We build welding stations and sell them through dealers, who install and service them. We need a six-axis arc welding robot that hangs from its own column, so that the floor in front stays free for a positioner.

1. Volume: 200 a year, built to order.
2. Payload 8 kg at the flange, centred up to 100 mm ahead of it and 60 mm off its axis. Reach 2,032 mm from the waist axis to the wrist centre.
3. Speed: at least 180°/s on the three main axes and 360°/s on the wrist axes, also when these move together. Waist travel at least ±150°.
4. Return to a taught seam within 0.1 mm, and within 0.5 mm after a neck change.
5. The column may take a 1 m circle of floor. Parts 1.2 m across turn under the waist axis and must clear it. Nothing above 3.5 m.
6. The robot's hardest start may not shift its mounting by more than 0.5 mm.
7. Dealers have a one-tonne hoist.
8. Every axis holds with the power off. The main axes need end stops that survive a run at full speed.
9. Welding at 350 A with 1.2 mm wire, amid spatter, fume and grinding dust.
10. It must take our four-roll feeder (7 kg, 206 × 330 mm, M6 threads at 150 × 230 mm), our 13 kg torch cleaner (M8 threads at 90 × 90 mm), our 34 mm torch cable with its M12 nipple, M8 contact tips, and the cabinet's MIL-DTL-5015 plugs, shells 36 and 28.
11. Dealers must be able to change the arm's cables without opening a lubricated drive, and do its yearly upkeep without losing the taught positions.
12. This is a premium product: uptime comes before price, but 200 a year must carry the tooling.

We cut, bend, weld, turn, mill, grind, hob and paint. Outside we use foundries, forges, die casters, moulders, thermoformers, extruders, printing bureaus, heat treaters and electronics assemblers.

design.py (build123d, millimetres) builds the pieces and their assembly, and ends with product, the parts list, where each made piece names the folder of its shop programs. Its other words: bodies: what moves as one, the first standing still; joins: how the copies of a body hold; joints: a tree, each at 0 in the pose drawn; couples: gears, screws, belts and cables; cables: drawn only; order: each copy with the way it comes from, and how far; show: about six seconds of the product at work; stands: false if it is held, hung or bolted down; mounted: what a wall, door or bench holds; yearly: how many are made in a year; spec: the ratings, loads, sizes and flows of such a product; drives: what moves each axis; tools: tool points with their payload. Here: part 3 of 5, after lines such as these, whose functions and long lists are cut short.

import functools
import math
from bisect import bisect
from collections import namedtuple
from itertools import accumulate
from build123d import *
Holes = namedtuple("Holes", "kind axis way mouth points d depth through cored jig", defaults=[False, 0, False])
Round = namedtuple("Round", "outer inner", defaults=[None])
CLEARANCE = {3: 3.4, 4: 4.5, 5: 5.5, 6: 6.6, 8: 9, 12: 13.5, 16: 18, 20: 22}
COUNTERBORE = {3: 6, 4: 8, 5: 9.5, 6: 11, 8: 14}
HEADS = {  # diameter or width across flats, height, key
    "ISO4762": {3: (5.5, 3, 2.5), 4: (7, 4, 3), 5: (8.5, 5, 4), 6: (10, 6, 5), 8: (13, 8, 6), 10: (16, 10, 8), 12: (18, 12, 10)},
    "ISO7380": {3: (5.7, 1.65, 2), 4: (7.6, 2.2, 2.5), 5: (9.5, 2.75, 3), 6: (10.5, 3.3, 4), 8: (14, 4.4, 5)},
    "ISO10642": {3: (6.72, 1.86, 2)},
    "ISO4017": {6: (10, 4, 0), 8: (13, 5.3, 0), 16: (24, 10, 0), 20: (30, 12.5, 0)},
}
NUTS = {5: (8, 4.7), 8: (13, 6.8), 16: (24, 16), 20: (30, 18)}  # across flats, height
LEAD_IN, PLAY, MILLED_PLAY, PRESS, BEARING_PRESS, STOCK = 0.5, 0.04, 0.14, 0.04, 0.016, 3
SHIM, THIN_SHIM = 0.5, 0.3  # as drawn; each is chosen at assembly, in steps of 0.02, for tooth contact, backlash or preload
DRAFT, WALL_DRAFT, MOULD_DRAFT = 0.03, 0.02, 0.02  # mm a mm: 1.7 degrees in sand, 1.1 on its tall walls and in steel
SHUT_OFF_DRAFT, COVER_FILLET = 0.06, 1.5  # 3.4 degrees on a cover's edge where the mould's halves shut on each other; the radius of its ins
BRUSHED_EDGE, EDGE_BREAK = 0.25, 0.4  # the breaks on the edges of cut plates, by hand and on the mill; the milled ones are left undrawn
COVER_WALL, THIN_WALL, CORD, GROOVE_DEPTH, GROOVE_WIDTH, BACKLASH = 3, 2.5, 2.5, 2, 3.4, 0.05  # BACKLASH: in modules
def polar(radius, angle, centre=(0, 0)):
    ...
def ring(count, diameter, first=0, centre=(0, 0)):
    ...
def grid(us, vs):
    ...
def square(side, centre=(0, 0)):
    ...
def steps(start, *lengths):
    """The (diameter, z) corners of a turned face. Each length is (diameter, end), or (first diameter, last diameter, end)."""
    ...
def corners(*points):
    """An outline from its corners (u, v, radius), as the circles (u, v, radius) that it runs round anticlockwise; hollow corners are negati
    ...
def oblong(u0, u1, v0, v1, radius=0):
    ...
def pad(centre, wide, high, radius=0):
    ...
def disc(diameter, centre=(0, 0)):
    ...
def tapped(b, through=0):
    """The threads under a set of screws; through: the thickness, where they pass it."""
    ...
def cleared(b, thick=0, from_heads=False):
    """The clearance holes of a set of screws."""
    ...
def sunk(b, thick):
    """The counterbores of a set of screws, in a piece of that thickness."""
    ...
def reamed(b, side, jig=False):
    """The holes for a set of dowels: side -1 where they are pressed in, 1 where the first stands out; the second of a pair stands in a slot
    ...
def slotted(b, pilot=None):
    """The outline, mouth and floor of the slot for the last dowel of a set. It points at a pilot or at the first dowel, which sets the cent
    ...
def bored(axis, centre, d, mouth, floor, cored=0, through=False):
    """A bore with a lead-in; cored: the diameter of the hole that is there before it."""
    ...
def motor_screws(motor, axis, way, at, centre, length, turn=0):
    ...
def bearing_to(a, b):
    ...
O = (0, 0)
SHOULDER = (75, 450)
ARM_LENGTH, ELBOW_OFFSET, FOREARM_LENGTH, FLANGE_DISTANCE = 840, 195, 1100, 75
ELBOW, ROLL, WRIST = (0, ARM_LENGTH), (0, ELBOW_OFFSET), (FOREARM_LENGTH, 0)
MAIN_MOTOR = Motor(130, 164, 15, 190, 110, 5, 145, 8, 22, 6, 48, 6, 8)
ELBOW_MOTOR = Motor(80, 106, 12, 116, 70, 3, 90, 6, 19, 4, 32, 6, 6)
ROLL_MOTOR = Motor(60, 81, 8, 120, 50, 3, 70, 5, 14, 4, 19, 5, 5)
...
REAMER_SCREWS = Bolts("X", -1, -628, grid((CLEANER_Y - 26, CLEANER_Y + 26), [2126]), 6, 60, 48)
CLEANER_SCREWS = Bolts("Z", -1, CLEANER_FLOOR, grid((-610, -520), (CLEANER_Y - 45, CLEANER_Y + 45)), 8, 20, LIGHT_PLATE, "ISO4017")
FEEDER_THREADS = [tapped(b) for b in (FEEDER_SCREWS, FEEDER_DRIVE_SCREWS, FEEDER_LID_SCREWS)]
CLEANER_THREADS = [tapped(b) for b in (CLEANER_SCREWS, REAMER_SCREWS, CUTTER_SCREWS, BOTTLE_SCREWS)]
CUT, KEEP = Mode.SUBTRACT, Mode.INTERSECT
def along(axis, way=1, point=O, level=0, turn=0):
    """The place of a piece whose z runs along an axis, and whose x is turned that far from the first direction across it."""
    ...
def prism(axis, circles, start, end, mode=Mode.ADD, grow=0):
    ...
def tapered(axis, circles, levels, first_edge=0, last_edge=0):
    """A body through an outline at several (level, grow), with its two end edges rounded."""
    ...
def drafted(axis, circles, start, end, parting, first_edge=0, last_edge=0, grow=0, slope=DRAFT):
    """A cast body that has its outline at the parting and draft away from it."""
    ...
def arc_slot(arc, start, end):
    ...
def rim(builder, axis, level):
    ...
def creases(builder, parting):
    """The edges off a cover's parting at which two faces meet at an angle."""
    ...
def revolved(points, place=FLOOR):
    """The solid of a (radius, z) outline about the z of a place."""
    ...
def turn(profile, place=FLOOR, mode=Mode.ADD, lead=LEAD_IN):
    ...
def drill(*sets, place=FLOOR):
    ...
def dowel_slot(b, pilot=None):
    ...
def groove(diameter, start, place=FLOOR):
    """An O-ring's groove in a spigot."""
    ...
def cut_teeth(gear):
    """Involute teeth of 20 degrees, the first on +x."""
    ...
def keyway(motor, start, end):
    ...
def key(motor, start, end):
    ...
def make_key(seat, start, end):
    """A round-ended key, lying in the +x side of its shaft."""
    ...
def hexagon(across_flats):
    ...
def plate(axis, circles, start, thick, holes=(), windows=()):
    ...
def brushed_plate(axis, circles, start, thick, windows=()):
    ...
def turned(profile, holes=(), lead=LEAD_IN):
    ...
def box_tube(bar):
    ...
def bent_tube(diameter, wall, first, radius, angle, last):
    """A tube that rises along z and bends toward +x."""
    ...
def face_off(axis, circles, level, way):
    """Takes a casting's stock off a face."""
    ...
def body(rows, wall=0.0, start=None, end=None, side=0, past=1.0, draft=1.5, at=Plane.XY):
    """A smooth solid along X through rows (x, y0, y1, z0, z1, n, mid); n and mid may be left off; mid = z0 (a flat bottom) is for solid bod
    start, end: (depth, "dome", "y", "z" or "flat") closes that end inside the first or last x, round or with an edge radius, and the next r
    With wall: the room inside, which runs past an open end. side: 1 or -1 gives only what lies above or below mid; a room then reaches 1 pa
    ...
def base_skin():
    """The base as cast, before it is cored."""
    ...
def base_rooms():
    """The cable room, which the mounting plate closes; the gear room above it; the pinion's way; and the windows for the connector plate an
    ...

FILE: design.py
def make_base():
    with BuildPart() as p:
        add(base_skin())
        for room in base_rooms():
            add(room, mode=CUT)
        face_off("Z", pad(O, 400, 400), 0, -1)
        face_off("Z", disc(DECK_D), COLLAR_TOP, 1)
        face_off("X", oblong(-70, 110, 50, 260), BASE_FRONT, 1)
        face_off("X", oblong(-115, 53, 33.2, 179), BASE_BACK, -1)
        face_off("Z", SUMP_SEAT, SUMP_FACE, -1)
        turn(SUMP_LEAD_IN, mode=CUT, lead=0)
        drill(SOLE_HOLES, FOOT_SEATS, tapped(SUMP_SCREWS), BASE_MARK, *BASE_HOLES)
        dowel_slot(MOUNT_DOWELS)
    return p.part


def make_waist_gear_plate():
    return plate("X", GEAR_PLATE, BASE_FRONT, GEAR_PLATE_FACE - BASE_FRONT, GEAR_PLATE_HOLES)


def waist_gear_cover_casting():
    mouth, ceiling = GEAR_PLATE_FACE - STOCK, GEAR_COVER_TOP - GEAR_COVER_WALL
    with BuildPart() as p:
        add(drafted("X", GEAR_COVER, mouth, GEAR_COVER_TOP, ceiling, last_edge=2))
        add(tapered("X", GEAR_COVER, [(mouth, 1 - GEAR_COVER_RIM), (ceiling, -0.7 - GEAR_COVER_RIM)], last_edge=4), mode=CUT)
    return p.part


def make_waist_gear_cover():
    with BuildPart() as p:
        add(waist_gear_cover_casting())
        face_off("X", disc(400, J1_SHAFT), GEAR_PLATE_FACE, -1)
        drill(*GEAR_COVER_HOLES)
    return p.part


def faceted(outline, start, top, facet, wall=0):
    """A cover along y with a broad chamfer round its top; with wall, the room inside it."""
    lean = MOULD_DRAFT * (top - facet - start)
    return tapered("Y", outline, [(start, -wall), (top - facet - 0.4 * wall, -wall - lean), (top - wall, -facet - 0.4 * wall - lean)])


def notch(outline, start, end, draft=MOULD_DRAFT):
    """An opening in a cover's side from its rim upward, with draft."""
    return tapered("Y", outline, [(start, draft * abs(end - start)), (end, 0)])


def waist_motor_cover_body(wall=0):
    with BuildPart() as p:
        add(faceted(MOTOR_COVER, MOTOR_COVER_RIM, MOTOR_COVER_TOP, MOTOR_COVER_FACET, wall))
        prism("Z", MOTOR_COVER_PLAN, 0, 300, KEEP, -wall)
        fillet(creases(p, MOTOR_COVER_RIM), COVER_FILLET + COVER_WALL - wall)
    return p.part


def waist_motor_cover_openings():
    """For the gear plate, for the base's deck."""
    cone = Round(steps(DECK_TOP + 6, (DECK_D + 1, COLLAR_D + 5, COLLAR_FROM), (COLLAR_D + 5, COLLAR_TOP)))
    return [notch(oblong(BASE_FRONT - 0.5, 200, 0, 300, 1), MOTOR_COVER_RIM, MOTOR_COVER_TOP), plate("Z", DECK_RELIEF, DECK_UNDER, COLLAR_TOP - DECK_UNDER), turned(cone, lead=0)]


def make_waist_motor_cover():
    with BuildPart() as p:
        add(waist_motor_cover_body())
        add(waist_motor_cover_body(COVER_WALL), mode=CUT)
        add(waist_motor_cover_openings(), mode=CUT)
        drill(cleared(MOTOR_COVER_SCREWS, 5))
    return p.part


def keyed_gear(blank, gear, motor):
    with BuildPart() as p:
        turn(blank)
        cut_teeth(gear)
        keyway(motor, blank.outer[0][1], gear.end)
    return p.part


def make_waist_pinion():
    return keyed_gear(J1_PINION_BLANK, J1_PINION, MAIN_MOTOR)


def make_waist_wheel():
    return keyed_gear(J1_WHEEL_BLANK, J1_WHEEL, J1_WHEEL_SEAT)


def make_pinion_cartridge():
    return turned(CARTRIDGE, CARTRIDGE_HOLES)


def make_pinion_spacer():
    return turned(J1_SPACER)


def make_ring_gear_shim():
    return plate("Z", disc(MAIN_SEAL[0]), WAIST_SEAT - SHIM, SHIM, windows=RING_SHIM_HOLES)


def make_sump_plate():
    with BuildPart() as p:
        turn(SUMP_PLATE)
        groove(SUMP_D, SUMP_GROOVE)
        prism("Z", SUMP_SEAT, 0, DECK_TOP, KEEP, -1)
        drill(cleared(SUMP_SCREWS))
    return p.part


def make_waist_sleeve():
    return turned(WAIST_SLEEVE)


def make_stop_block():
    return turned(STOP_BLOCK)


def make_stop_dog():
    with BuildPart() as p:
        prism("Z", DOG_FINGER, DOG_TIP, DOG_UNDER)
        for flank in DOG_FLANKS:
            prism("Z", flank, DOG_TIP, DOG_UNDER, CUT)
        prism("Z", STOP_DOG, DOG_UNDER, DOG_SEAT)
        drill(DOG_THREADS)
    return p.part


def make_slip_plate():
    return plate("Z", SLIP_PLATE, SLIP_FACE, SLIP_PLATE_THICK, [SLIP_PLATE_HOLES])


def make_connector_plate():
    return plate("X", PANEL, PANEL_FACE, PANEL_THICK, [cleared(PANEL_SCREWS), *PANEL_HOLES], PANEL_CUTOUTS)


def make_backup_board():
    return plate("Z", pad(O, *BOARD_SIZE[:2], BOARD_RADIUS), 0, BOARD_SIZE[2], windows=[disc(BOARD_HOLE, point) for point in BOARD_HOLES])


# ---------------------------------------------------------------- turret


def turret_disc(outline, under, top, edge=0):
    """A disc that stands on edge in the mould: its faces have draft from y = 0."""
    lean = WALL_DRAFT * 120
    with BuildPart() as p:
        add(tapered("Z", outline, [(under - 1, 0), (top + 0.5, 0)], last_edge=edge))
        prism("X", corners((0, under, 0), (120, under + lean, 0), (120, top - lean, 0), (0, top, 0), (-120, top - lean, 0), (-120, under + lean, 0)), -120, 120, KEEP)
    return p.part


@functools.cache
def turret_skin():
    with BuildPart() as p:
        add(drafted("Y", disc(DRUM_D, SHOULDER), DRUM_RIGHT - STOCK, DRUM_LEFT + STOCK, 0))
        add(tapered("Y", DRUM_BLEND, [(CHEEK_INSIDE, -12), (0, 2), (DRUM_SEAM - 8, 0.9)]))
        add(turret_disc(TURRET_DISC, TURRET_UNDER - STOCK - 1, TURRET_DECK, 6))
        add(turret_disc(disc(TURRET_HUB[0][0] + 2 * STOCK), TURRET_SPIGOT - STOCK, TURRET_UNDER))
        add(drafted("Y", CHEEK, DRUM_RIGHT + 4, CHEEK_INSIDE - 2, CHEEK_INSIDE - 2, slope=WALL_DRAFT))
        add(drafted("Y", HORN, CHEEK_INSIDE - 2, 0, 0, grow=WALL_DRAFT * (2 - CHEEK_INSIDE), slope=WALL_DRAFT))
        add(drafted("Y", CHEEK_FIN, FIN_OUTSIDE, CHEEK_INSIDE, CHEEK_INSIDE))
        add(drafted("Y", TURRET_EAR, CHEEK_INSIDE + 2, 0, 0))
        add(drafted("Y", NECK, CHEEK_INSIDE - 4, DRUM_SEAM - 5, 0))
        add(drafted("Y", SHOULDER_COVER, DRUM_SEAM - 8, DRUM_SEAM, DRUM_SEAM - 8, grow=0.9))
    return p.part


@functools.cache
def turret_rooms():
    """The drum's bore and the waist's."""
    r = J2_REDUCER
    drum = Round(steps(DRUM_RIGHT - STOCK, (r.flange + 2 - 2 * STOCK, r.seat - STOCK), (r.spigot - 2 * STOCK, J2_FLOOR - STOCK),
                       (MAIN_MOTOR.pilot - 2 * STOCK, J2_MOTOR_FACE + STOCK), (DRUM_ROOM_D, DRUM_LEFT + STOCK)))
    return [along("Y", 1, SHOULDER) * turned(drum, lead=STOCK), plate("Z", disc(56), TURRET_SPIGOT - STOCK, TURRET_DECK - TURRET_SPIGOT + STOCK)]


def make_turret():
    with BuildPart() as p:
        add(turret_skin())
        add(turret_rooms(), mode=CUT)
        face_off("Y", disc(DRUM_D, SHOULDER), DRUM_RIGHT, -1)
        turn(Round(steps(DRUM_SEAM, (DRUM_D + 4, DRUM_LEFT + 5)), steps(DRUM_SEAM, (DRUM_STEP_D, DRUM_LEFT), (0, DRUM_LEFT + 5))), along("Y", 1, SHOULDER), CUT, 0)
        with BuildPart(mode=CUT):
            prism("Z", disc(250), TURRET_SPIGOT - STOCK, TURRET_UNDER)
            turn(Round(TURRET_HUB), along("Z", -1), CUT)
        arc_slot(DOG_REBATE, TURRET_UNDER, DOG_SEAT)
        arc_slot(DOG_SLOT, DOG_SEAT, SLIP_FACE)
        arc_slot(SLIP_TRACK, SLIP_FACE, TURRET_DECK + 1)
        face_off("Z", oblong(-150, EAR_ROOT, -40, 10), EAR_TOP, 1)
        drill(*TURRET_HOLES, *TURRET_RIM_HOLES, *EYE_BOLT_HOLES)
        dowel_slot(J2_CASE_DOWEL, SHOULDER)
    return p.part


def make_harness_post():
    return turned(HARNESS_POST, [HARNESS_POST_END, HARNESS_POST_SPANNER_HOLE])


def shoulder_cover_body(wall=0):
    with BuildPart() as p:
        add(tapered("Y", SHOULDER_COVER, [(DRUM_SEAM, 0.4 - wall), (DRUM_LEFT, -wall), (240, -13 - wall)]))
        prism("Z", SHOULDER_COVER_PLAN, 300, 600, KEEP, -wall)
        fillet([e for e in p.edges() if min((e @ 0).Y, (e @ 1).Y) > 100 and e.length < 190], 20 - wall)
    return p.part


def make_shoulder_cover():
    with BuildPart() as p:
        add(shoulder_cover_body())
        add(shoulder_cover_body(COVER_WALL), mode=CUT)
        prism("X", SHOULDER_COVER_MOUTH, -50, 20, CUT)
        drill(cleared(SHOULDER_TOP_SCREW, 5), cleared(SHOULDER_FRONT_SCREW, 5))
    return p.part


# ---------------------------------------------------------------- lower arm


@functools.cache
def arm_body():
    return body(ARM_ROWS, draft=2, at=ARM_FRAME, **ARM_ENDS)


@functools.cache
def arm_skin():
    with BuildPart() as p:
        add(arm_body())
        for hub in (SHOULDER_HUB, ELBOW_HUB):
            add(drafted("Y", disc(hub.boss, hub.centre), ARM_PARTING + 2, ARM_FACE + STOCK, ARM_PARTING))
            add(drafted("Y", disc(hub.pocket - 2 * STOCK, hub.centre), -190, hub.floor - STOCK, -190, last_edge=4), mode=CUT)
        for point in BUMPERS:
            add(drafted("Y", disc(BUMPER_BOSS, point), ARM_PARTING + 2, ARM_FACE + STOCK, ARM_PARTING))
        for screws in ARM_CLAMP_SCREWS:
            add(drafted("Y", [(*point, 11) for point in screws.points], ARM_PARTING - 2, screws.at, ARM_PARTING))
    return p.part


@functools.cache
def arm_room():
    """The hollow of the beam; its core is carried through both hubs and the plugged hole."""
    with BuildPart() as p:
        add(body(ARM_ROWS, ARM_WALL, draft=2, at=ARM_FRAME, **ARM_ENDS))
        prism("Z", pad((0, -130), 300, 200), 95, 760, KEEP)
        for point in BUMPERS:
            prism("Y", disc(BUMPER_BOSS - 2, point), ARM_PARTING - 7, ARM_FACE, CUT)
        prism("Z", disc(34, (-14, -138)), 40, 150)
        prism("Z", disc(30, (-8, -130)), 720, ARM_LENGTH - 28)
        prism("Y", disc(CORE_HOLE_D - 2 * STOCK, CORE_HOLE), -125, ARM_INSIDE + 2)
    return p.part


def make_lower_arm():
    with BuildPart() as p:
        add(arm_skin())
        add(arm_room(), mode=CUT)
        face_off("Y", oblong(-150, 150, -150, 950), ARM_FACE, 1)
        for slot in ARM_SLOTS:
            prism("Y", slot, ARM_SLOT_FLOOR, ARM_FACE, CUT)
        prism("Y", ARM_PLATE, ARM_PLATE_SEAT, ARM_FACE, CUT, 1)
        drill(*ARM_HOLES, *ARM_MARKS)
        dowel_slot(J2_OUTPUT_DOWEL, O)
        dowel_slot(J3_OUTPUT_DOWEL, ELBOW)
    return p.part


def make_arm_plate():
    return plate("Y", ARM_PLATE, ARM_PLATE_SEAT, ARM_PLATE_THICK, [cleared(ARM_PLATE_SCREWS)])


def screw_wells(screws, top, outward=(), wall=0):
    """Sinks a well to each screw of a cover; with outward, a direction for each, the wells are open at the side. With wall, it cuts the room inside the cover."""
    floor = screws.at if wall else screws.at + screws.way * screws.grip
    radius = COUNTERBORE[screws.size] / 2 + wall
    for k, (u, v) in enumerate(screws.points):
        outline = [(u, v, radius), *[(*polar(40, outward[k], (u, v)), radius) for _ in outward[:1]]]
        add(tapered("Y", outline, [(floor, 0), (top, MOULD_DRAFT * abs(top - floor))]), mode=CUT)


def cap_gate(hub):
    """The middle of the flat on a cap's skirt, which keeps the gate's vestige off the arm."""
    return polar(hub.pocket / 2 - CAP_PLAY - GATE_FLAT, 90, hub.centre)


def hub_cap_body(hub, screws, wall=0):
    """The piece of the arm's skin that lies over a bolt ring, on a skirt."""
    with BuildPart() as p:
        add(tapered("Y", disc(hub.pocket - 2 * (CAP_PLAY + wall), hub.centre), [(hub.floor, 0), (hub.floor - 90, -1)]))
        add(arm_body().moved(Pos(0, 1.2 * wall, 0)), mode=KEEP)
        screw_wells(screws, hub.floor - 90, wall=0.8 * wall)
        if wall:
            fillet(creases(p, hub.floor), COVER_FILLET)
        else:
            add(tapered("Y", oblong(-40, 40, cap_gate(hub)[1], hub.centre[1] + hub.pocket, 1), [(hub.floor, 0), (hub.floor - 90, 1)]), mode=CUT)
    return p.part


def hub_cap(hub, screws):
    with BuildPart() as p:
        add(hub_cap_body(hub, screws))
        add(hub_cap_body(hub, screws, THIN_WALL), mode=CUT)
        drill(cleared(screws))
    return p.part


def make_shoulder_cap():
    return hub_cap(SHOULDER_HUB, SHOULDER_CAP_SCREW)


def make_elbow_cap():
    return hub_cap(ELBOW_HUB, ELBOW_CAP_SCREW)


def make_bumper():
    return turned(BUMPER, [BUMPER_SPANNER_HOLE])


def bolt_ring(hub, sizes, screws):
    """The level, thickness, outline and holes of a bolt ring."""
    holes = [disc(sizes[0], hub.centre), *(disc(CLEARANCE[screws.size], point) for point in screws.points)]
    return hub.floor - BOLT_RING_THICK, BOLT_RING_THICK, disc(sizes[1], hub.centre), holes


def make_bolt_ring(*sizes):
    level, thick, outline, holes = bolt_ring(*sizes)
    return plate("Y", outline, level, thick, windows=holes)


def make_shoulder_bolt_ring():
    return make_bolt_ring(SHOULDER_HUB, SHOULDER_RING, J2_OUTPUT_SCREWS)


def make_elbow_bolt_ring():
    return make_bolt_ring(ELBOW_HUB, ELBOW_RING, J3_OUTPUT_SCREWS)

# ---------------------------------------------------------------- elbow and J4


@functools.cache
def elbow_skin():
    with BuildPart() as p:
        add(drafted("Y", WEB, WEB_RIGHT, WEB_LEFT, 0, first_edge=8))
        add(drafted("Y", disc(ELBOW_DRUM_D), J3_REDUCER.seat - STOCK, WEB_LEFT, 0))
        add(drafted("Y", J3_STOP, J3_REDUCER.seat + 1, WEB_RIGHT + 2, WEB_RIGHT))
        add(drafted("Y", WEB_RIB, WEB_RIGHT - 8, WEB_RIGHT + 2, WEB_RIGHT + 2, first_edge=3))
        turn(Round(steps(BARREL_BACK - STOCK, (BARREL_D, 240), (BARREL_D, BARREL_D - 8, BARREL_FRONT + STOCK))), along("X", 1, ROLL, turn=90), lead=0)
        add(drafted("Y", BARREL_PAD, -28, 28, 0, 2, 2))
        add(drafted("Y", WEB_POCKET, WEB_RIGHT + 12, WEB_LEFT, WEB_LEFT, first_edge=5), mode=CUT)
    return p.part


@functools.cache
def elbow_room():
    r = J3_REDUCER
    with BuildPart() as p:
        turn(Round(steps(r.seat - STOCK, (r.spigot - 2 * STOCK, J3_FLOOR - STOCK), (ELBOW_MOTOR.pilot - 2 * STOCK, J3_MOTOR_FACE + STOCK), (112 - 2 * STOCK, WEB_LEFT))), along("Y"), lead=0)
        turn(Round(steps(BARREL_BACK - STOCK, (BARREL_ROOM_D, J4_LEDGE - STOCK), (104, J4_SEAT + STOCK),
                         (J4_REDUCER_D - 2 * STOCK, BARREL_FRONT + STOCK))), along("X", 1, ROLL, turn=90), lead=0)
    return p.part


def make_elbow_housing():
    with BuildPart() as p:
        add(elbow_skin())
        add(elbow_room(), mode=CUT)
        face_off("X", disc(BARREL_D + 2, ROLL), BARREL_BACK, -1)
        face_off("X", disc(BARREL_D + 2, ROLL), BARREL_FRONT, 1)
        face_off("X", disc(J4_LEDGE_D, ROLL), J4_LEDGE, -1)
        for seat in ELBOW_SOCKET_SEATS:
            prism("Y", seat, WEB_RIGHT, ELBOW_SOCKET_FACE, CUT)
        drill(*ELBOW_HOLES, *ELBOW_MARKS)
        dowel_slot(J3_CASE_DOWEL, O)
        drill(BARREL_THREADS, place=BARREL_SIDE)
    return p.part


def elbow_cover_body():
    with BuildPart() as p:
        prism("Y", ELBOW_COVER_PLATE, WEB_LEFT, WEB_LEFT + COVER_WALL)
        add(tapered("Y", ELBOW_HUMP, [(WEB_LEFT, 0), (ELBOW_HUMP_TOP, -4)], last_edge=14))
        fillet(p.faces().filter_by(Axis.Y).sort_by(Axis.Y)[1].inner_wires().edges(), COVER_FILLET)
    return p.part


def make_elbow_cover():
    with BuildPart() as p:
        add(elbow_cover_body())
        add(tapered("Y", ELBOW_HUMP, [(WEB_LEFT, -COVER_WALL), (ELBOW_HUMP_TOP - COVER_WALL, -4 - COVER_WALL)], last_edge=14 - COVER_WALL), mode=CUT)
        prism("Y", oblong(176, 244, 50, 100, 10), WEB_LEFT, WEB_LEFT + COVER_WALL, CUT)  # an open notch for the J4 to J6 leads
        drill(cleared(ELBOW_COVER_SCREWS), cleared(ROLL_MOTOR_COVER_SCREWS, COVER_WALL))
    return p.part


def roll_motor_cover_body(wall=0):
    with BuildPart() as p:
        add(faceted(ROLL_MOTOR_COVER, WEB_LEFT + COVER_WALL, ROLL_MOTOR_COVER_TOP, 16, wall))
        fillet(creases(p, WEB_LEFT + COVER_WALL), 2 * COVER_FILLET + THIN_WALL - wall)
        screw_wells(ROLL_MOTOR_COVER_SCREWS, ROLL_MOTOR_COVER_TOP + 1, (-90, 0), wall)
        if wall:
            fillet(creases(p, WEB_LEFT + COVER_WALL), COVER_FILLET)
    return p.part


def roll_motor_cover_openings():
    """For the barrel, for the J4 gear case, and for the wrist leads."""
    return [plate("X", BARREL_RELIEF, 100, 220), notch(oblong(100, BARREL_BACK + 0.5, 76, 300, 1), WEB_LEFT, ROLL_MOTOR_COVER_TOP + 1, SHUT_OFF_DRAFT),
            plate("X", WRIST_LEAD_NOTCH, 100, BARREL_BACK - 100)]


def make_roll_motor_cover():
    with BuildPart() as p:
        add(roll_motor_cover_body())
        add(roll_motor_cover_body(THIN_WALL), mode=CUT)
        add(roll_motor_cover_openings(), mode=CUT)
        drill(cleared(ROLL_MOTOR_COVER_SCREWS))
    return p.part


def make_roll_motor_plate():
    with BuildPart() as p:
        prism("X", ROLL_CASE, ROLL_PLATE_BACK, BARREL_BACK)
        drill(*ROLL_PLATE_HOLES)
        dowel_slot(ROLL_PLATE_DOWELS)
    return p.part


def make_rear_cover():
    with BuildPart() as p:
        prism("X", ROLL_CASE, ROLL_COVER_BACK, ROLL_PLATE_BACK)
        fillet(rim(p, "X", ROLL_COVER_BACK), ROLL_COVER_EDGE)
        prism("X", ROLL_GEAR_ROOM, ROLL_COVER_FLOOR, ROLL_PLATE_BACK, CUT)
        drill(*ROLL_COVER_HOLES)
        dowel_slot(ROLL_COVER_DOWELS)
    return p.part


def make_roll_pinion():
    return keyed_gear(J4_PINION_BLANK, J4_PINION, ROLL_MOTOR)


def make_roll_idler():
    with BuildPart() as p:
        turn(J4_IDLER_BLANK)
        cut_teeth(J4_IDLER)
    return p.part


def make_roll_wheel():
    with BuildPart() as p:
        turn(J4_WHEEL_BLANK)
        cut_teeth(J4_WHEEL)
        drill(cleared(J4_WHEEL_SCREWS))
    return p.part


def make_idler_pin():
    return turned(IDLER_PIN, [IDLER_THREAD])


def make_roll_sleeve():
    return turned(ROLL_SLEEVE)


# ---------------------------------------------------------------- forearm and wrist


@functools.cache
def forearm_skin():
    end = FOREARM_END + STOCK
    with BuildPart() as p:
        turn(Round(steps(FOREARM_SPIGOT - STOCK, (J4_REDUCER_D, FOREARM_FLANGE + STOCK), *TUBE_COLLAR, (TUBE_D, BAY_TAPER), (TUBE_D, NOSE_D, end))), along("X", turn=180), lead=0)
        add(tapered("Y", BAY, [(BAY_DECK - STOCK, -0.7), (0, 0), (24, -24)]))
        prism("Y", oblong(BAY_BACK + 1, 1100, -90, 90), BAY_DECK - STOCK, -100, CUT)
        prism("X", BULKHEAD, BAY_FRONT - STOCK, end)
        prism("X", pad(O, 300, 300), end, 1100, CUT)
        prism("Z", WINDOW, -90, 90, CUT)
    return p.part


@functools.cache
def forearm_room():
    with BuildPart() as p:
        turn(Round(steps(FOREARM_SPIGOT - STOCK, (50, 308), (70, TUBE_BORE, 325), (TUBE_BORE, 770), (TUBE_BORE, NOSE_BORE, 815), (NOSE_BORE, FOREARM_END + STOCK))), along("X", turn=180), lead=0)
        prism("Z", oblong(BAY_WALL, 1100, -100, BAY_FLOOR, 4), -90, 90, CUT)
        for point in FLOOR_PLUGS.points:
            add(drafted("Y", disc(FLOOR_BOSS_D, point), BAY_FLOOR, FLOOR_PLUG_SEATS.mouth, BAY_FLOOR), mode=CUT)
    return p.part


def make_forearm():
    with BuildPart() as p:
        add(forearm_skin())
        add(forearm_room(), mode=CUT)
        prism("Y", oblong(BAY_BACK - 2, BAY_FRONT, -90, 90), BAY_DECK, -100, CUT)
        face_off("X", pad(O, 300, 300), FOREARM_END, 1)
        with BuildPart(mode=CUT):
            prism("X", disc(160), FOREARM_SPIGOT - STOCK, J4_OUTPUT_FACE)
            turn(Round(FOREARM_HUB), along("X", -1), CUT)
        turn(Round(steps(FOREARM_FLANGE, (160, FOREARM_FLANGE + 5)), steps(FOREARM_FLANGE, (TUBE_D + 2, FOREARM_FLANGE + 5))), along("X"), CUT, 0)
        prism("Y", LEAD_SLOT, BAY_DECK, BAY_FLOOR, CUT)
        drill(*FOREARM_HOLES, FOREARM_MARK)
        dowel_slot(WRIST_DOWELS)
        drill(TUBE_THREAD, place=TUBE_SIDE)
    return p.part


def forearm_cover_body(wall=0):
    with BuildPart() as p:
        add(tapered("Y", BAY, [(BAY_DECK, -0.5 - wall), (BAY_TOP + wall, -6 - wall)], last_edge=17 - wall))
        screw_wells(BAY_COVER_SCREWS, BAY_TOP - 1, (-90, 90) * 3, 0.8 * wall)
        if wall:
            fillet(creases(p, BAY_DECK), COVER_FILLET)
    return p.part


def make_forearm_cover():
    with BuildPart() as p:
        add(forearm_cover_body())
        add(forearm_cover_body(THIN_WALL), mode=CUT)
        add(notch(oblong(BAY_FRONT, 1100, -100, 100, 1), BAY_DECK, BAY_TOP, MOULD_DRAFT / 2), mode=CUT)  # a bead of sealant closes its rim on deck and bulkhead
        drill(cleared(BAY_COVER_SCREWS))
    return p.part


def make_spur_case():
    return plate("X", SPUR_CASE, SPUR_CASE_BACK, SPUR_CASE_FRONT - SPUR_CASE_BACK, SPUR_CASE_HOLES)


def make_wrist_pinion():
    return keyed_gear(WRIST_PINION_BLANK, WRIST_PINION, WRIST_MOTOR)


def make_drive_shaft():
    with BuildPart() as p:
        turn(DRIVE_SHAFT)
        cut_teeth(WRIST_WHEEL)
    return p.part


def make_thrust_bush():
    return turned(THRUST_BUSH)


@functools.cache
def wrist_skin():
    with BuildPart() as p:
        add(drafted("Y", WRIST_BODY, WRIST_OUTSIDE + 1, WRIST_INSIDE - 2, WRIST_PARTING, 11, 6))
        add(drafted("Y", WRIST_ROOT, WRIST_PARTING, WRIST_ROOT_INSIDE, WRIST_PARTING, last_edge=5))
        add(drafted("Y", disc(WRIST_D, WRIST), WRIST_OUTSIDE - STOCK, WRIST_INSIDE + STOCK, WRIST_PARTING))
        add(drafted("Y", oblong(FOREARM_END - STOCK, 1200, -100, 100, 5), -100, -20, WRIST_PARTING), mode=KEEP)
    return p.part


@functools.cache
def wrist_room():
    with BuildPart() as p:
        turn(Round(steps(WRIST_OUTSIDE - STOCK, (WRIST_ROOM_D - 2 * STOCK, WRIST_ROOM_FLOOR - STOCK), (54, WRIST_INSIDE + STOCK))), along("Y", 1, WRIST), lead=0)
    return p.part


def make_wrist_housing():
    with BuildPart() as p:
        add(wrist_skin())
        add(wrist_room(), mode=CUT)
        face_off("X", pad(O, 300, 300), FOREARM_END, -1)
        face_off("Y", disc(WRIST_D + 2, WRIST), WRIST_OUTSIDE, -1)
        face_off("Y", disc(WRIST_D + 2, WRIST), WRIST_INSIDE, 1)
        drill(*WRIST_HOLES, NEEDLE_SEATS, PINION_HOLES, WRIST_MARK)
    return p.part


def make_wrist_cap():
    with BuildPart() as p:
        turn(WRIST_CAP)
        groove(WRIST_ROOM_D, WRIST_CAP_GROOVE)
        drill(*WRIST_CAP_HOLES)
    return p.part


def make_bend_clamp_ring():
    return turned(BEND_CLAMP, BEND_CLAMP_HOLES)


def make_bend_track_ring():
    return turned(BEND_TRACK)


def make_swing_body():
    with BuildPart() as p:
        prism("Y", SWING_CHEEK, SWING_OUTSIDE, SWING_INSIDE)
        prism("X", SWING_RING, -SWING_R - 1, SWING_FRONT, KEEP)
        prism("X", SWING_RING, SWING_RING_BACK, SWING_FRONT)
        turn(Round(SWING_HUB), along("Y", -1))
        drill(*SWING_HOLES, *SWING_JIG_HOLES)
    return p.part


def make_cross_shaft():
    with BuildPart() as p:
        turn(CROSS_SHAFT)
        add([make_key(*seat) for seat in CROSS_KEYS.values()], mode=CUT)
        drill(CROSS_THREAD)
    return p.part


def make_gear_hood():
    with BuildPart() as p:
        prism("X", HOOD_RIM, HOOD_BACK, SWING_RING_BACK)
        prism("Y", HOOD_SOLE, SWING_INSIDE, SWING_INSIDE + HOOD_WALL)
        prism("X", HOOD_END, HOOD_BACK, HOOD_FLOOR)
        prism("X", disc(MITRE_ROOM_D - 1), HOOD_FLOOR, SWING_RING_BACK, CUT)
        drill(*HOOD_HOLES)
    return p.part


def make_flange_retainer():
    return plate("X", SWING_RING, RETAINER_BACK, RETAINER_FRONT - RETAINER_BACK, RETAINER_HOLES)


def make_tool_flange():
    return turned(TOOL_FLANGE, [*FLANGE_HOLES, FLANGE_MARK])


# ---------------------------------------------------------------- torch


def make_insulator():
    return turned(INSULATOR, INSULATOR_HOLES)


def make_torch_bracket():
    with BuildPart() as p:
        prism("Y", BRACKET, -BRACKET_WIDE / 2, BRACKET_WIDE / 2)
        drill(*BRACKET_HOLES)
        dowel_slot(BRACKET_DOWELS)
        drill(*BRACKET_END_HOLES, place=TORCH_ON_TOOL)
    return p.part


def make_torch_saddle():
    with BuildPart() as p:
        prism("Z", SADDLE, SADDLE_FROM, SADDLE_TO)
        prism("Z", oblong(-40, 0, -SADDLE_SLIT / 2, SADDLE_SLIT / 2), SADDLE_FROM, SADDLE_TO, CUT)
        drill(*SADDLE_HOLES)
        dowel_slot(SADDLE_DOWELS)
        prism("Z", oblong(0, TORCH_KEYWAY, -TORCH_KEY.size / 2, TORCH_KEY.size / 2), SADDLE_FROM, SADDLE_TO, CUT)
    return p.part

def make_torch_handle():
    return turned(HANDLE, HANDLE_HOLES)


def make_torch_body():
    return turned(TORCH_BODY, BODY_HOLES)


def make_body_liner():
    return turned(TORCH_LINER)


def make_torch_core():
    return turned(TORCH_CORE, [CORE_THREAD, reamed(NECK_PIN, -1, jig=True)])


def make_neck_plug():
    with BuildPart() as p:
        turn(NECK_PLUG)
        groove(PLUG_D, PLUG_GROOVE)
        prism("Z", PLUG_PIN_SLOT, CONTACT_FACE, NECK_START, CUT)
    return p.part


def make_neck_ring():
    return turned(NECK_RING)


def make_neck_nut():
    return turned(NECK_NUT, [NUT_THREAD._replace(through=True)])


def make_neck_jacket():
    return plate("Z", disc(JACKET_D), JACKET_FROM, NECK_START + NECK_STRAIGHT - JACKET_FROM, windows=[disc(JACKET_D - 2 * JACKET_WALL)])


def make_torch_neck():
    return bent_tube(NECK_D, NECK_WALL, NECK_STRAIGHT, NECK_RADIUS, NECK_BEND, NECK_END)


def make_tip_holder():
    return turned(TIP_HOLDER, [TIP_THREAD, GAS_HOLE])


def make_gas_nozzle():
    return turned(NOZZLE, [NOZZLE_THREAD])


# ---------------------------------------------------------------- column and boom


def make_column_foot():
    return plate("Z", disc(COLUMN_FOOT_D), 0, COLUMN_FOOT, [cleared(ANCHORS), tapped(JACK_SCREW, COLUMN_FOOT)], [disc(COLUMN_HOLE)])


def make_column_tube():
    return plate("Z", disc(COLUMN_D), COLUMN_FOOT, COLUMN_TOP - COLUMN_FOOT, windows=[disc(COLUMN_D - 2 * COLUMN_WALL)])


def make_column_flange():
    return plate("Z", disc(HEAD_D), COLUMN_TOP, HEAD_THICK, [tapped(HEAD_BOLTS, HEAD_THICK), reamed(HEAD_DOWELS, -1, jig=True)], [disc(COLUMN_HOLE)])


def make_boom_flange():
    with BuildPart() as p:
        prism("Z", disc(HEAD_D), HEAD_FACE, HEAD_FACE + HEAD_THICK)
        drill(cleared(HEAD_BOLTS), reamed(HEAD_DOWELS, 1, jig=True))
        dowel_slot(HEAD_DOWELS)
    return p.part


def make_foot_gusset():
    return plate("Y", FOOT_GUSSET, -GUSSET_THICK / 2, GUSSET_THICK)


def make_head_gusset():
    return plate("Y", HEAD_GUSSET, -GUSSET_THICK / 2, GUSSET_THICK)


def make_boom():
    return box_tube(BOOM)


def make_boom_rib():
    return plate("Y", BOOM_RIB, -GUSSET_THICK / 2, GUSSET_THICK)


def make_boom_end_plate():
    return plate("Y", END_PLATE, BOOM_FRONT, END_PLATE_THICK, [tapped(JIB_SCREWS, END_PLATE_THICK)])


def make_boom_cap():
    return plate("Y", BOOM_CAP, BOOM.end, LIGHT_PLATE, windows=[disc(BOOM_CAP_HOLE, BOOM.centre)])


def make_mounting_plate():
    return plate("Z", MOUNT_PLATE, -MOUNT_BOLTS.grip, MOUNT_BOLTS.grip, [cleared(MOUNT_BOLTS), reamed(MOUNT_DOWELS, -1, jig=True)])


def make_jib_plate():
    return plate("Y", JIB_PLATE, BOOM_FRONT - LIGHT_PLATE, LIGHT_PLATE, [cleared(JIB_SCREWS)])


def make_post_socket():
    return turned(POST_SOCKET, [tapped(POST_SCREW, SOCKET_OUTSIDE)])


def make_jib():
    with BuildPart() as p:
        add(bent_tube(POST_D, POST_WALL, JIB_RISE, JIB_RADIUS, JIB_BEND, JIB_LONG))
        drill(POST_HOLE, place=JIB_KEY)
    return p.part


def make_jib_eye():
    return plate("Y", JIB_EYE, -EYE_THICK / 2, EYE_THICK, windows=[disc(EYE_HOLE)])


def make_guide_arm():
    return box_tube(GUIDE_ARM)


def make_guide_post():
    with BuildPart() as p:
        prism("Z", disc(POST_D), 0, GUIDE_POST_LONG + 5)
        prism("Z", disc(POST_D - 2 * POST_WALL), 0, GUIDE_POST_LONG + 5, CUT)
        split(bisect_by=Plane(Pos(0, 0, GUIDE_POST_LONG) * Rot(0, -BOW_LEAN, 0)), keep=Keep.BOTTOM)
        drill(POST_HOLE, place=GUIDE_KEY)
    return p.part


def make_guide_bow():
    with BuildPart() as p:
        add(bent_tube(POST_D, POST_WALL, 0, BOW_RADIUS, BOW_ANGLE, 0))
        drill(BOW_HOLES)
    return p.part


def make_feeder_hanger():
    return brushed_plate("X", FEEDER_HANGER, SHELF_ROOT, LIGHT_PLATE, [HANGER_WINDOW])


def make_feeder_shelf():
    channel = oblong(SHELF_FRONT, SHELF_BACK, SHELF_TOP - 2 * SHELF_LIP, SHELF_TOP, SHELF_BEND + SHELF_THICK)
    with BuildPart() as p:
        prism("X", channel, SHELF_END, SHELF_ROOT)
        prism("X", channel, SHELF_END, SHELF_ROOT, CUT, -SHELF_THICK)
        split(bisect_by=Plane.XY.offset(SHELF_TOP - SHELF_LIP))
        chamfer(rim(p, "X", SHELF_END) + list(p.edges().filter_by(Axis.X).group_by(Axis.Z)[0]), BRUSHED_EDGE)
        for hole in SHELF_HOLES:
            prism("Z", hole, SHELF_TOP - SHELF_THICK, SHELF_TOP, CUT)
    return p.part


def make_shelf_gusset():
    return plate("Y", SHELF_GUSSET, SHELF_GUSSET_AT, LIGHT_PLATE)


def make_feeder_pad():
    return plate("Z", FEEDER_PAD, SHELF_TOP, PAD_THICK, [cleared(FEEDER_SCREWS)])


def make_cleaner_post():
    return box_tube(CLEANER_POST)


def make_cleaner_arm():
    return box_tube(CLEANER_ARM)


def make_cleaner_web():
    return brushed_plate("Y", CLEANER_WEB, CLEANER_Y - LIGHT_PLATE / 2, LIGHT_PLATE)


def make_cleaner_gusset():
    return plate("Y", CLEANER_GUSSET, CLEANER_Y - LIGHT_PLATE / 2, LIGHT_PLATE)


def make_cleaner_seat():
    return plate("Z", CLEANER_SEAT, CLEANER_FLOOR - LIGHT_PLATE, LIGHT_PLATE, [cleared(CLEANER_SCREWS)])


# ---------------------------------------------------------------- bought parts


def motor_lengths(m):
    """Where the stator and the brake end, behind the flange."""
    return -round(0.58 * m.length), -round(0.82 * m.length)


def motor_outline(m):
    half, notch = m.flange / 2, m.circle / math.sqrt(8) - 1.1 * m.screw
    quarter = [(half, notch), (notch, notch), (notch, half)]
    return corners(*((*polar(math.hypot(*p), bearing_to(O, p) + 90 * k), 0.7 * m.screw if p[0] == p[1] else 1) for k in range(4) for p in quarter))


def motor_sockets(m):
    """The mouths of the keyed power and encoder sockets, and the way in. They face +x, and on the wrist motors backward."""
    level = (motor_lengths(m)[1] - m.length) / 2
    if m is WRIST_MOTOR:
        return [(0.35 * m.flange, side * m.flange, level - 0.055 * m.length, 0, 0, 1) for side in (0.2, -0.1)]
    return [(0.42 * m.flange, side * m.flange, level, -1, 0, 0) for side in (0.2, -0.1)]


def make_motor_stator(m):
    stator_end = motor_lengths(m)[0]
    with BuildPart() as p:
        prism("Z", pad(O, m.flange, m.flange), -m.plate, 0)
        prism("Z", disc(m.corners), -m.plate, 0, KEEP)
        prism("Z", motor_outline(m), stator_end, -m.plate)
        turn(Round(steps(-2, (m.pilot - 0.02, m.pilot_high))))
        turn(Round(steps(stator_end, (0.5 * m.flange + 1, -m.plate), (m.shaft + 3.1, m.pilot_high))), mode=CUT, lead=0)
        drill(cleared(motor_screws(m, "Z", -1, 0, O, 0)))
    return p.part


def make_motor_rotor(m):
    stator_end, brake_end = motor_lengths(m)
    with BuildPart() as p:
        turn(Round(steps(brake_end + 2, (m.shaft, stator_end + 0.1), (0.5 * m.flange, -m.plate - 0.1), (m.shaft + 3, m.shoulder), (m.shaft, m.reach))), lead=0.2)
        key(m, m.shoulder + 2, m.reach - 1)
        prism("Z", disc(m.end_screw), m.reach - 2.5 * m.end_screw, m.reach, CUT)
    return p.part


def make_motor_brake(m):
    stator_end, brake_end = motor_lengths(m)
    return plate("Z", motor_outline(m), brake_end, stator_end - brake_end, windows=[disc(m.shaft + 0.1)])


def make_motor_encoder(m):
    with BuildPart() as p:
        add(tapered("Z", pad(O, 0.56 * m.flange, 0.56 * m.flange, 0.16 * m.flange), [(-m.length, 0), (motor_lengths(m)[1], 0)], first_edge=3))
        for _, y, *_ in motor_sockets(m):
            prism("X", pad((y, (motor_lengths(m)[1] - m.length) / 2), 0.14 * m.flange, 0.11 * m.length, 2), 0, 0.42 * m.flange)
    return p.part


def make_reducer_case(r, screws, pins):
    with BuildPart() as p:
        turn(Round(steps(ARM_FACE + 2, (r.spigot - 0.02, r.flange_from), (r.flange, r.seat), (r.spigot - 0.02, r.back)),
                   steps(ARM_FACE + 2, (r.output + 0.1, -70.1), (r.output + 8.1, -44.9), (r.output + 0.1, r.back))), along("Y", 1, r.centre))
        groove(r.spigot, r.seat + 8, along("Y", 1, r.centre))
        drill(cleared(screws), sunk(screws, r.seat - r.flange_from + 0.5), reamed(pins, -1))
    return p.part


def make_reducer_output(r, centre, screws, pins):
    with BuildPart() as p:
        turn(Round(steps(OUTPUT_FACE, (r.output - 0.02, -70), (r.output + 8, -45), (r.output, r.back - 1)), steps(OUTPUT_FACE, (r.gear + 2, -50), (r.gear_hub + 2, r.back - 1))), along("Y", 1, centre))
        drill(tapped(screws), reamed(pins, -1))
    return p.part


def make_reducer_input(r, m):
    with BuildPart() as p:
        turn(Round(steps(m.shoulder, (r.gear_hub, m.reach + 3), (r.gear, r.gear_end)), steps(m.shoulder, (m.shaft, m.reach + 0.5), (CLEARANCE[m.end_screw], r.gear_end))), lead=0.2)
        keyway(m, m.shoulder, m.reach)
    return p.part


def make_strain_wave_case():
    with BuildPart() as p:
        turn(Round(steps(J4_SEAT, (J4_REDUCER_D - 0.02, J4_SPLIT), (100, J4_SPLIT + 10)), steps(J4_SEAT, (J4_INPUT_D + 0.1, J4_SPLIT + 10))), along("X", 1, ROLL))
        drill(tapped(J4_CASE_SCREWS))
    return p.part


def make_strain_wave_output():
    with BuildPart() as p:
        turn(Round(steps(J4_SPLIT + 0.1, (J4_REDUCER_D, J4_OUTPUT_FACE)),
                   steps(J4_SPLIT + 0.1, (100.1, J4_SPLIT + 10.1), (J4_INPUT_D + 0.1, FOREARM_SPIGOT - 1), (FOREARM_SPIGOT_D, J4_OUTPUT_FACE))), along("X"))
        drill(tapped(J4_OUTPUT_SCREWS))
    return p.part


def make_wave_generator():
    return turned(Round(steps(J4_INPUT_FACE, (J4_INPUT_D - 0.02, 280)), steps(J4_INPUT_FACE, (J4_BORE, 280))), [tapped(J4_WHEEL_SCREWS)])


def make_waist_hypoid_pinion():
    with BuildPart() as p:
        turn(J1_HYPOID_PINION, lead=0.3)
        add(make_key(*J1_KEY), mode=CUT)
    return p.part


def make_pinion_nut():
    outside, high = J1_NUT
    return plate("Z", disc(outside), 0, high, windows=[disc(J1_NUT_THREAD.size), *(pad(point, 5, 5) for point in ring(4, outside))])


def make_coupling():
    """A slit sleeve with a clamp screw over each shaft."""
    half = COUPLING_LONG / 2
    screws = grid([7.5], (-half / 2, half / 2))
    with BuildPart() as p:
        turn(Round(steps(-half, (COUPLING_D, half)), steps(-half, (TAIL_D, half))))
        prism("Z", oblong(-0.5, 0.5, 0, COUPLING_D), -half, half, CUT)
        for point in screws:
            prism("X", disc(3, point), -1, 1)
        drill(Holes("counterbore", "X", -1, -COUPLING_D / 2, screws, COUNTERBORE[3], 6))
        for point in screws:
            prism("X", [(point[0] + u, point[1] + v, 0) for u, v, _ in hexagon(2.5)], -7, -4, CUT)
    return p.part


def make_bend_ring_gear():
    """Its bore centres it; the dowels take its torque on the flanks of two radial slots."""
    with BuildPart() as p:
        turn(J5_RING, lead=0.3)
        drill(Holes("drill", "Z", 1, J5_RING_WEB, J5_RING_SCREWS.points, CLEARANCE[4], J5_RING_SCREWS.grip, True))
        for point in J5_RING_DOWELS.points:
            prism("Z", slotted(J5_RING_DOWELS._replace(points=[point]), O)[0], J5_HUB_FACE, J5_RING_WEB, CUT)
    return p.part


def make_twist_ring_gear():
    with BuildPart() as p:
        turn(J6_RING, lead=0.3)
        keyway(TWIST_SEAT, CROSS_BEARING_END, CAP_BEARING)
    return p.part


def mitre_gear(hub, face):
    """A mitre gear with its cone's apex at the origin and a tooth on +x; hub: the (radius, z) corners from its back round to its face, which is dished to that level."""
    pitch, slant = MITRE_MODULE * MITRE_TEETH / 2, MITRE_MODULE / math.sqrt(2)
    tip, root = (pitch + slant, pitch - slant), (pitch - 1.6 * slant, pitch + 1.6 * slant)
    gap = [Vector(pitch + high * slant, side * wide * MITRE_MODULE, pitch - high * slant)
           for side in (1, -1) for high, wide in MITRE_GAP[::side]]
    ends = [[p * size for p in gap] for size in (MITRE_TOE - 0.02, 1.02)]
    cutter = Solid.make_loft([Wire([Edge.make_three_point_arc(*e[:3]), Edge.make_line(e[2], e[3]), Edge.make_three_point_arc(*e[3:]), Edge.make_line(e[5], e[0])]) for e in ends], ruled=True)
    add(revolved([(sum(root) * MITRE_TOE - face, face), (tip[0] * MITRE_TOE, tip[1] * MITRE_TOE), tip, root, (root[0], MITRE_BACK), *hub, (hub[-1][0], face)]))
    add([cutter.rotate(Axis.Z, 360 * (k + 0.5) / MITRE_TEETH) for k in range(MITRE_TEETH)], mode=CUT)


def make_driving_mitre_gear():
    with BuildPart() as p:
        mitre_gear([(10, MITRE_BACK)], MITRE_WEB)
        turn(Round(steps(MITRE_FACE, (25, MITRE_WEB + 1), (28, MITRE_HUB_END)), steps(MITRE_FACE, (MITRE_SEAT.shaft, MITRE_HUB_END))), lead=0.3)
        keyway(MITRE_SEAT, MITRE_FACE, MITRE_HUB_END)
    return p.part


def make_hollow_mitre_gear():
    back, recess = FLANGE_SEAT - THIN_SHIM, FLANGE_BEARING.bore / 2 + 0.01
    with BuildPart() as p:
        mitre_gear([(33, 40), (33, back), (recess, back), (recess, MITRE_THREADS.mouth), (PASSAGE_D / 2, MITRE_THREADS.mouth)], HOLLOW_MITRE_FACE)
        drill(MITRE_THREADS, bored("Z", O, HOOD_SLEEVE[1] - MITRE_PRESS, HOLLOW_MITRE_FACE, HOOD_SLEEVE_END))
    return p.part


def make_inner_ring(b, holes=()):
    return turned(Round(steps(0, (b.race, b.width)), steps(0, (b.bore, b.width))), holes, 0)


def make_outer_ring(b, holes=()):
    return turned(Round(steps(0, (b.outside, b.width)), steps(0, (b.race + 0.1, b.width))), holes, 0.3)


def cup_race(b, z):
    return b.race + 2 * (b.width - z) * math.tan(math.radians(b.angle))


def make_cone(b):
    """A taper bearing's inner ring with its rollers, standing on its back."""
    mouth = b.width - b.cup
    return turned(Round(steps(0, (b.race, 3), (b.race, cup_race(b, mouth) - 0.1, mouth), (cup_race(b, mouth) - 0.1, cup_race(b, b.cone) - 0.1, b.cone)), steps(0, (b.bore, b.cone))), lead=0)


def make_cup(b):
    mouth = b.width - b.cup
    return turned(Round(steps(mouth, (b.outside, b.width)), steps(mouth, (cup_race(b, mouth), b.race, b.width))), lead=0.3)


def make_hood_sleeve():
    bore, outside, width = HOOD_SLEEVE
    return turned(Round(steps(0, (outside, width - 1), (outside, outside - 0.8, width)), steps(0, (bore, width))), lead=0.3)


def make_lip_seal(bore, outside, width):
    return turned(Round(steps(0, (outside + 0.2, width)), steps(0, (outside - 4, width - 3), (bore - 0.4, width - 1.5), (bore + 2, width))), lead=0)


def make_o_ring(spigot):
    with BuildPart() as p:
        Torus(spigot / 2 - GROOVE_DEPTH + CORD / 2, CORD / 2)
    return p.part


@functools.cache
def make_screw(kind, size, length):
    if kind == "ISO2338":
        return turned(Round(steps(0, (size, length))), lead=0.4)
    across, high, socket = HEADS[kind][size]
    with BuildPart() as p:
        turn(Round(steps(-length, (size - 0.8, size, 0.4 - length), (size, 0))), lead=0)
        if kind == "ISO4017":
            prism("Z", hexagon(across), 0, high)
        elif kind == "ISO10642":
            turn(Round(steps(-high, (size, across, 0))), lead=0)
            prism("Z", hexagon(socket), -0.7 * high, 0, CUT)
        else:
            crown = [(across, 0.9 * high), (across, 0.9 * across, high)] if kind == "ISO4762" else [(across, 0.15 * high), (across, 0.9 * across, 0.4 * high), (0.9 * across, 0.5 * across, high)]
            turn(Round(steps(0, *crown)), lead=0)
            prism("Z", hexagon(socket), 0.45 * high, high, CUT)
    return p.part


def make_nut(size):
    return plate("Z", hexagon(NUTS[size][0]), 0, NUTS[size][1], windows=[disc(size)])


def make_sight_glass():
    with BuildPart() as p:
        prism("Z", hexagon(27), 0, 7)
        prism("Z", disc(SIGHT_GLASS_THREAD.size), SIGHT_GLASS_THREAD.tip, 0)
        turn(Round(steps(SIGHT_GLASS_THREAD.tip, (15, 2), (18, 7))), mode=CUT, lead=0)
    return p.part


def make_sight_glass_window():
    return plate("Z", disc(18), 2, 4)


def make_earth_lug():
    with BuildPart() as p:
        prism("Z", [(0, 0, 5), (11, 0, 3)], 0, 1)
        prism("X", disc(5.6, (0, 3)), 9, 15)
        prism("Z", disc(5.3), 0, 1, CUT)
    return p.part


def make_cable_guard():
    """A bush with a rounded mouth, for the end of a steel sleeve."""
    with BuildPart() as p:
        turn(Round(steps(-10, (SLEEVE_BORE - 1, SLEEVE_BORE + 2 * PRESS, -8), (SLEEVE_BORE + 2 * PRESS, 0), (54.5, 4)), steps(-10, (46, 4))), lead=0)
        fillet(min(rim(p, "Z", 4), key=lambda edge: edge.radius), 3.5)
    return p.part


def make_lead_seal():
    with BuildPart() as p:
        for start, end, grow in ((BAY_DECK - 2, BAY_DECK, 2.5), (BAY_DECK, BAY_FLOOR, 0), (BAY_FLOOR, BAY_FLOOR + 2, 1)):
            prism("Y", LEAD_SLOT, start, end, grow=grow)
        drill(Holes("drill", "Y", -1, BAY_DECK - 2, grid([LEAD_SLOT[0][0]], LEAD_WAYS), WRIST_LEAD_D, 9, True))
    return p.part

def make_floor_anchor():
    with BuildPart() as p:
        turn(Round(steps(0, (ANCHORS.size, ANCHORS.grip), (37, ANCHORS.grip + 3), (ANCHORS.size, ANCHORS.length))))
        prism("Z", hexagon(30), ANCHORS.grip + 3, ANCHORS.grip + 21)
    return p.part


def make_standoff():
    return plate("Z", disc(STANDOFF[0]), 0, STANDOFF[1], windows=[disc(3)])


def socket_key(s):
    return pad((s.shell / 2 - 3.25, 0), 4, 3)


def make_panel_socket(s):
    with BuildPart() as p:
        prism("Z", pad(O, s.flange, s.flange, 4), 0, 3)
        turn(Round(steps(-SOCKET_BACK, (s.cutout - 0.5, 0), (s.shell, SOCKET_HIGH)), steps(-SOCKET_BACK, (0, SOCKET_FLOOR_AT), (s.shell - 6.5, SOCKET_HIGH))))
        prism("Z", socket_key(s), SOCKET_FLOOR_AT, SOCKET_HIGH - 1)
        drill(Holes("drill", "Z", 1, 3, square(s.pitch), CLEARANCE[s.screw], 3))
    return p.part


def make_socket_gland(s, ways):
    """The nut and split rubber insert that grip a socket's cables."""
    with BuildPart() as p:
        turn(Round(steps(0, (s.cutout - 0.5, 10), (s.cutout - 0.5, s.cutout - 6, s.gland))))
        for *point, d in ways:
            prism("Z", disc(d, point), 0, s.gland, CUT)
    return p.part


def make_harness_plug(s, cable_d):
    """The keyed barrel, the bayonet ring, the backshell with its gland, and the bend guard."""
    with BuildPart() as p:
        turn(Round(steps(SOCKET_FLOOR_AT, (s.shell + 5, 28), (s.shell - 2, HARNESS_PLUG_FLOOR), (s.shell - 2, cable_d + 6, 52), (cable_d + 6, cable_d + 2, HARNESS_PLUG_END)),
                   steps(SOCKET_FLOOR_AT, (0, HARNESS_PLUG_FLOOR), (cable_d, HARNESS_PLUG_END))))
        turn(Round(steps(0, (s.shell + 0.1, SOCKET_HIGH)), steps(0, (s.shell - 6.6, SOCKET_HIGH))), mode=CUT, lead=0)
        prism("Z", socket_key(s), 0, SOCKET_HIGH, CUT)
    return p.part


def make_battery_case():
    with BuildPart() as p:
        prism("Z", pad(O, BATTERY_SIDE, BATTERY_SIDE, 6), -CELL_LONG, 0)
        prism("Z", pad(O, BATTERY_SIDE + 18, BATTERY_SIDE + 4, 6), 0, 3)
        drill(Holes("drill", "Z", 1, 3, square(CELL_PITCH), CELL_D + 0.4, CELL_LONG), Holes("drill", "Z", 1, 3, ring(2, 70), CLEARANCE[3], 3), Holes("tap", "Z", 1, 3, [O], 4, 10))
    return p.part


def make_battery_cap():
    with BuildPart() as p:
        add(tapered("Z", pad(O, BATTERY_SIDE, BATTERY_SIDE, 6), [(0, 0), (BATTERY_CAP_SCREW.grip, -1)], last_edge=2))
        prism("Z", disc(CLEARANCE[4]), 0, BATTERY_CAP_SCREW.grip, CUT)
    return p.part


def make_thumb_screw():
    return turned(Round(steps(-BATTERY_CAP_SCREW.length, (BATTERY_CAP_SCREW.size, 0), (8, 6), (16, 9.5))))


def make_cell():
    return turned(Round(steps(0, (CELL_D, CELL_LONG - 1.5), (7, CELL_LONG))))


def make_core_plug():
    return turned(Round(steps(-8, (CORE_HOLE_D + 0.2, 0), (CORE_HOLE_D + 8, 2)), steps(-8, (CORE_HOLE_D - 6, -1), (0, 2))))


def make_cable_clamp(name, eyes=2, screws=(0,)):
    with BuildPart() as p:
        prism("Z", oblong(-8, 8, screws[0] - 8, screws[-1] + 8, 4), 0, CLAMP_FOOT)
        prism("Y", oblong(0, CLAMP_REACH, 0, CLAMP_FOOT), -8, 8)
        prism("Y", CLAMP_EYES[:eyes], -8, 8, grow=2.5)
        for way in CLAMP_WAYS[name]:
            prism("Y", [way], -8, 8, CUT)
        for y in screws:
            prism("Z", disc(CLEARANCE[6], (0, y)), 0, CLAMP_FOOT, CUT)
    return p.part


def make_sensor_flange():
    holes = [cleared(SENSOR_SCREWS), sunk(SENSOR_SCREWS, SENSOR_FLANGE - INSULATOR_FACE), reamed(SENSOR_DOWEL, 1)]
    return turned(Round(steps(INSULATOR_FACE - 4, (20 - PLAY, INSULATOR_FACE), (78, SENSOR_FLANGE))), holes, 1)


def make_sensor_body():
    return turned(Round(steps(SENSOR_FLANGE, (44, 42), (56, 72), (56, 48, SENSOR_FACE))), [tapped(BRACKET_SCREWS._replace(axis="Z")), reamed(BRACKET_DOWELS._replace(axis="Z"), -1)], 1)


def make_cable_nipple():
    with BuildPart() as p:
        turn(Round(steps(NIPPLE_MOUTH, (16, NIPPLE_THREAD.end), (NIPPLE_THREAD.size, NIPPLE_THREAD.tip))))
        prism("Z", hexagon(19), NIPPLE_THREAD.end - 10, NIPPLE_THREAD.end)
        prism("Z", disc(7), NIPPLE_MOUTH, NIPPLE_THREAD.tip, CUT)
    return p.part


def make_neck_sleeve():
    outside = JACKET_D - 2 * JACKET_WALL - 0.1
    return bent_tube(outside, (outside - NECK_D - 0.1) / 2, NECK_START + NECK_STRAIGHT - SLEEVE_FROM, NECK_RADIUS, NECK_BEND, NECK_END - HOLDER_SOCKET)


def make_contact_tip():
    return turned(Round(steps(-8, (TIP_THREAD.d, 0), (10, 14), (10, 6, 22)), steps(-8, (3, 1.4, -6), (1.4, 22))), lead=0)


def make_feeder_case():
    with BuildPart() as p:
        prism("Y", oblong(-468, -262, FEEDER_FLOOR, 2665, 10), SHELF_FRONT, SHELF_BACK)
        prism("Y", oblong(-412, -272, FEEDER_FLOOR + 70, 2655, 8), SHELF_FRONT, SHELF_FRONT + 60, CUT)
        turn(Round(steps(-2, (52, 30), (44, 45))), along("Y", -1, FEEDER_OUTLET, SHELF_FRONT), lead=2)
        for z in range(2500, 2640, 20):
            prism("X", oblong(SHELF_FRONT + 120, SHELF_BACK - 50, z, z + 7, 3), -468, -465, CUT)
        for point in FEEDER_KNOBS:
            prism("Y", disc(6, point), SHELF_FRONT, SHELF_FRONT - 12)
        drill(*FEEDER_THREADS)
    return p.part


def make_feeder_lid():
    with BuildPart() as p:
        prism("Y", corners((-400, 2665, 0), (-372, 2665, 0), (-383, 2725, 4), (-540, 2818, 2), (-505, 2745, 4)), SHELF_FRONT, SHELF_FRONT + 200)
        prism("Y", corners((-402, 2660, 0), (-375, 2668, 0), (-386, 2723, 0), (-560, 2826, 0), (-560, 2700, 0)), SHELF_FRONT + 3, SHELF_FRONT + 197, CUT)
        prism("Y", oblong(-378, -352, 2665, 2669), SHELF_FRONT, SHELF_FRONT + 200)
        drill(cleared(FEEDER_LID_SCREWS))
    return p.part


def make_feeder_drive():
    """The four-roll drive plate with its two pressure knobs."""
    with BuildPart() as p:
        prism("Y", oblong(-402, -282, 2535, 2630, 6), SHELF_FRONT + 35, SHELF_FRONT + 60)
        for x in (-368, -316):
            for z in (2560, 2602):
                turn(Round(steps(-2, (40, 16), (18, 26))), along("Y", -1, (x, z), SHELF_FRONT + 35), lead=2)
            prism("Z", disc(18, (x, SHELF_FRONT + 46)), 2628, 2652)
        drill(cleared(FEEDER_DRIVE_SCREWS))
    return p.part


def make_feeder_knob():
    return turned(Round(steps(0, (34, 4), (28, 24, 20)), steps(0, (6 - PRESS, 13), (0, 20))), lead=1)


def make_cleaner_case():
    with BuildPart() as p:
        prism("Y", corners((-628, CLEANER_FLOOR, 3), (-502, CLEANER_FLOOR, 3), (-502, 2125, 6), (-532, 2162, 6), (-628, 2162, 6)), CLEANER_Y - 70, CLEANER_Y + 70)
        prism("Y", oblong(-598, -545, 1950, 2075, 4), CLEANER_Y - 70, CLEANER_Y - 68, CUT)
        prism("Y", oblong(-598, -565, 1880, 1915, 4), CLEANER_Y - 78, CLEANER_Y - 70)
        drill(*CLEANER_THREADS)
    return p.part


def make_cleaner_reamer():
    """The nozzle clamp, the air motor with its reamer, and the spatter tray."""
    with BuildPart() as p:
        prism("Y", oblong(-682, -628, 2095, 2158, 5), CLEANER_Y - 40, CLEANER_Y + 40)
        turn(Round(steps(1775, (14, 1810), (44, 1960), (16, 2100))), Pos(-668, CLEANER_Y, 0), lead=3)
        tray = pad((-695, CLEANER_Y), 120, 130, 24)
        add(tapered("Z", tray, [(1722, -18), (1782, 0)]))
        add(tapered("Z", pad((-718, CLEANER_Y), 66, 120, 22), [(1730, -16), (1782, 0)]), mode=CUT)
        drill(cleared(REAMER_SCREWS), sunk(REAMER_SCREWS, 54))
    return p.part
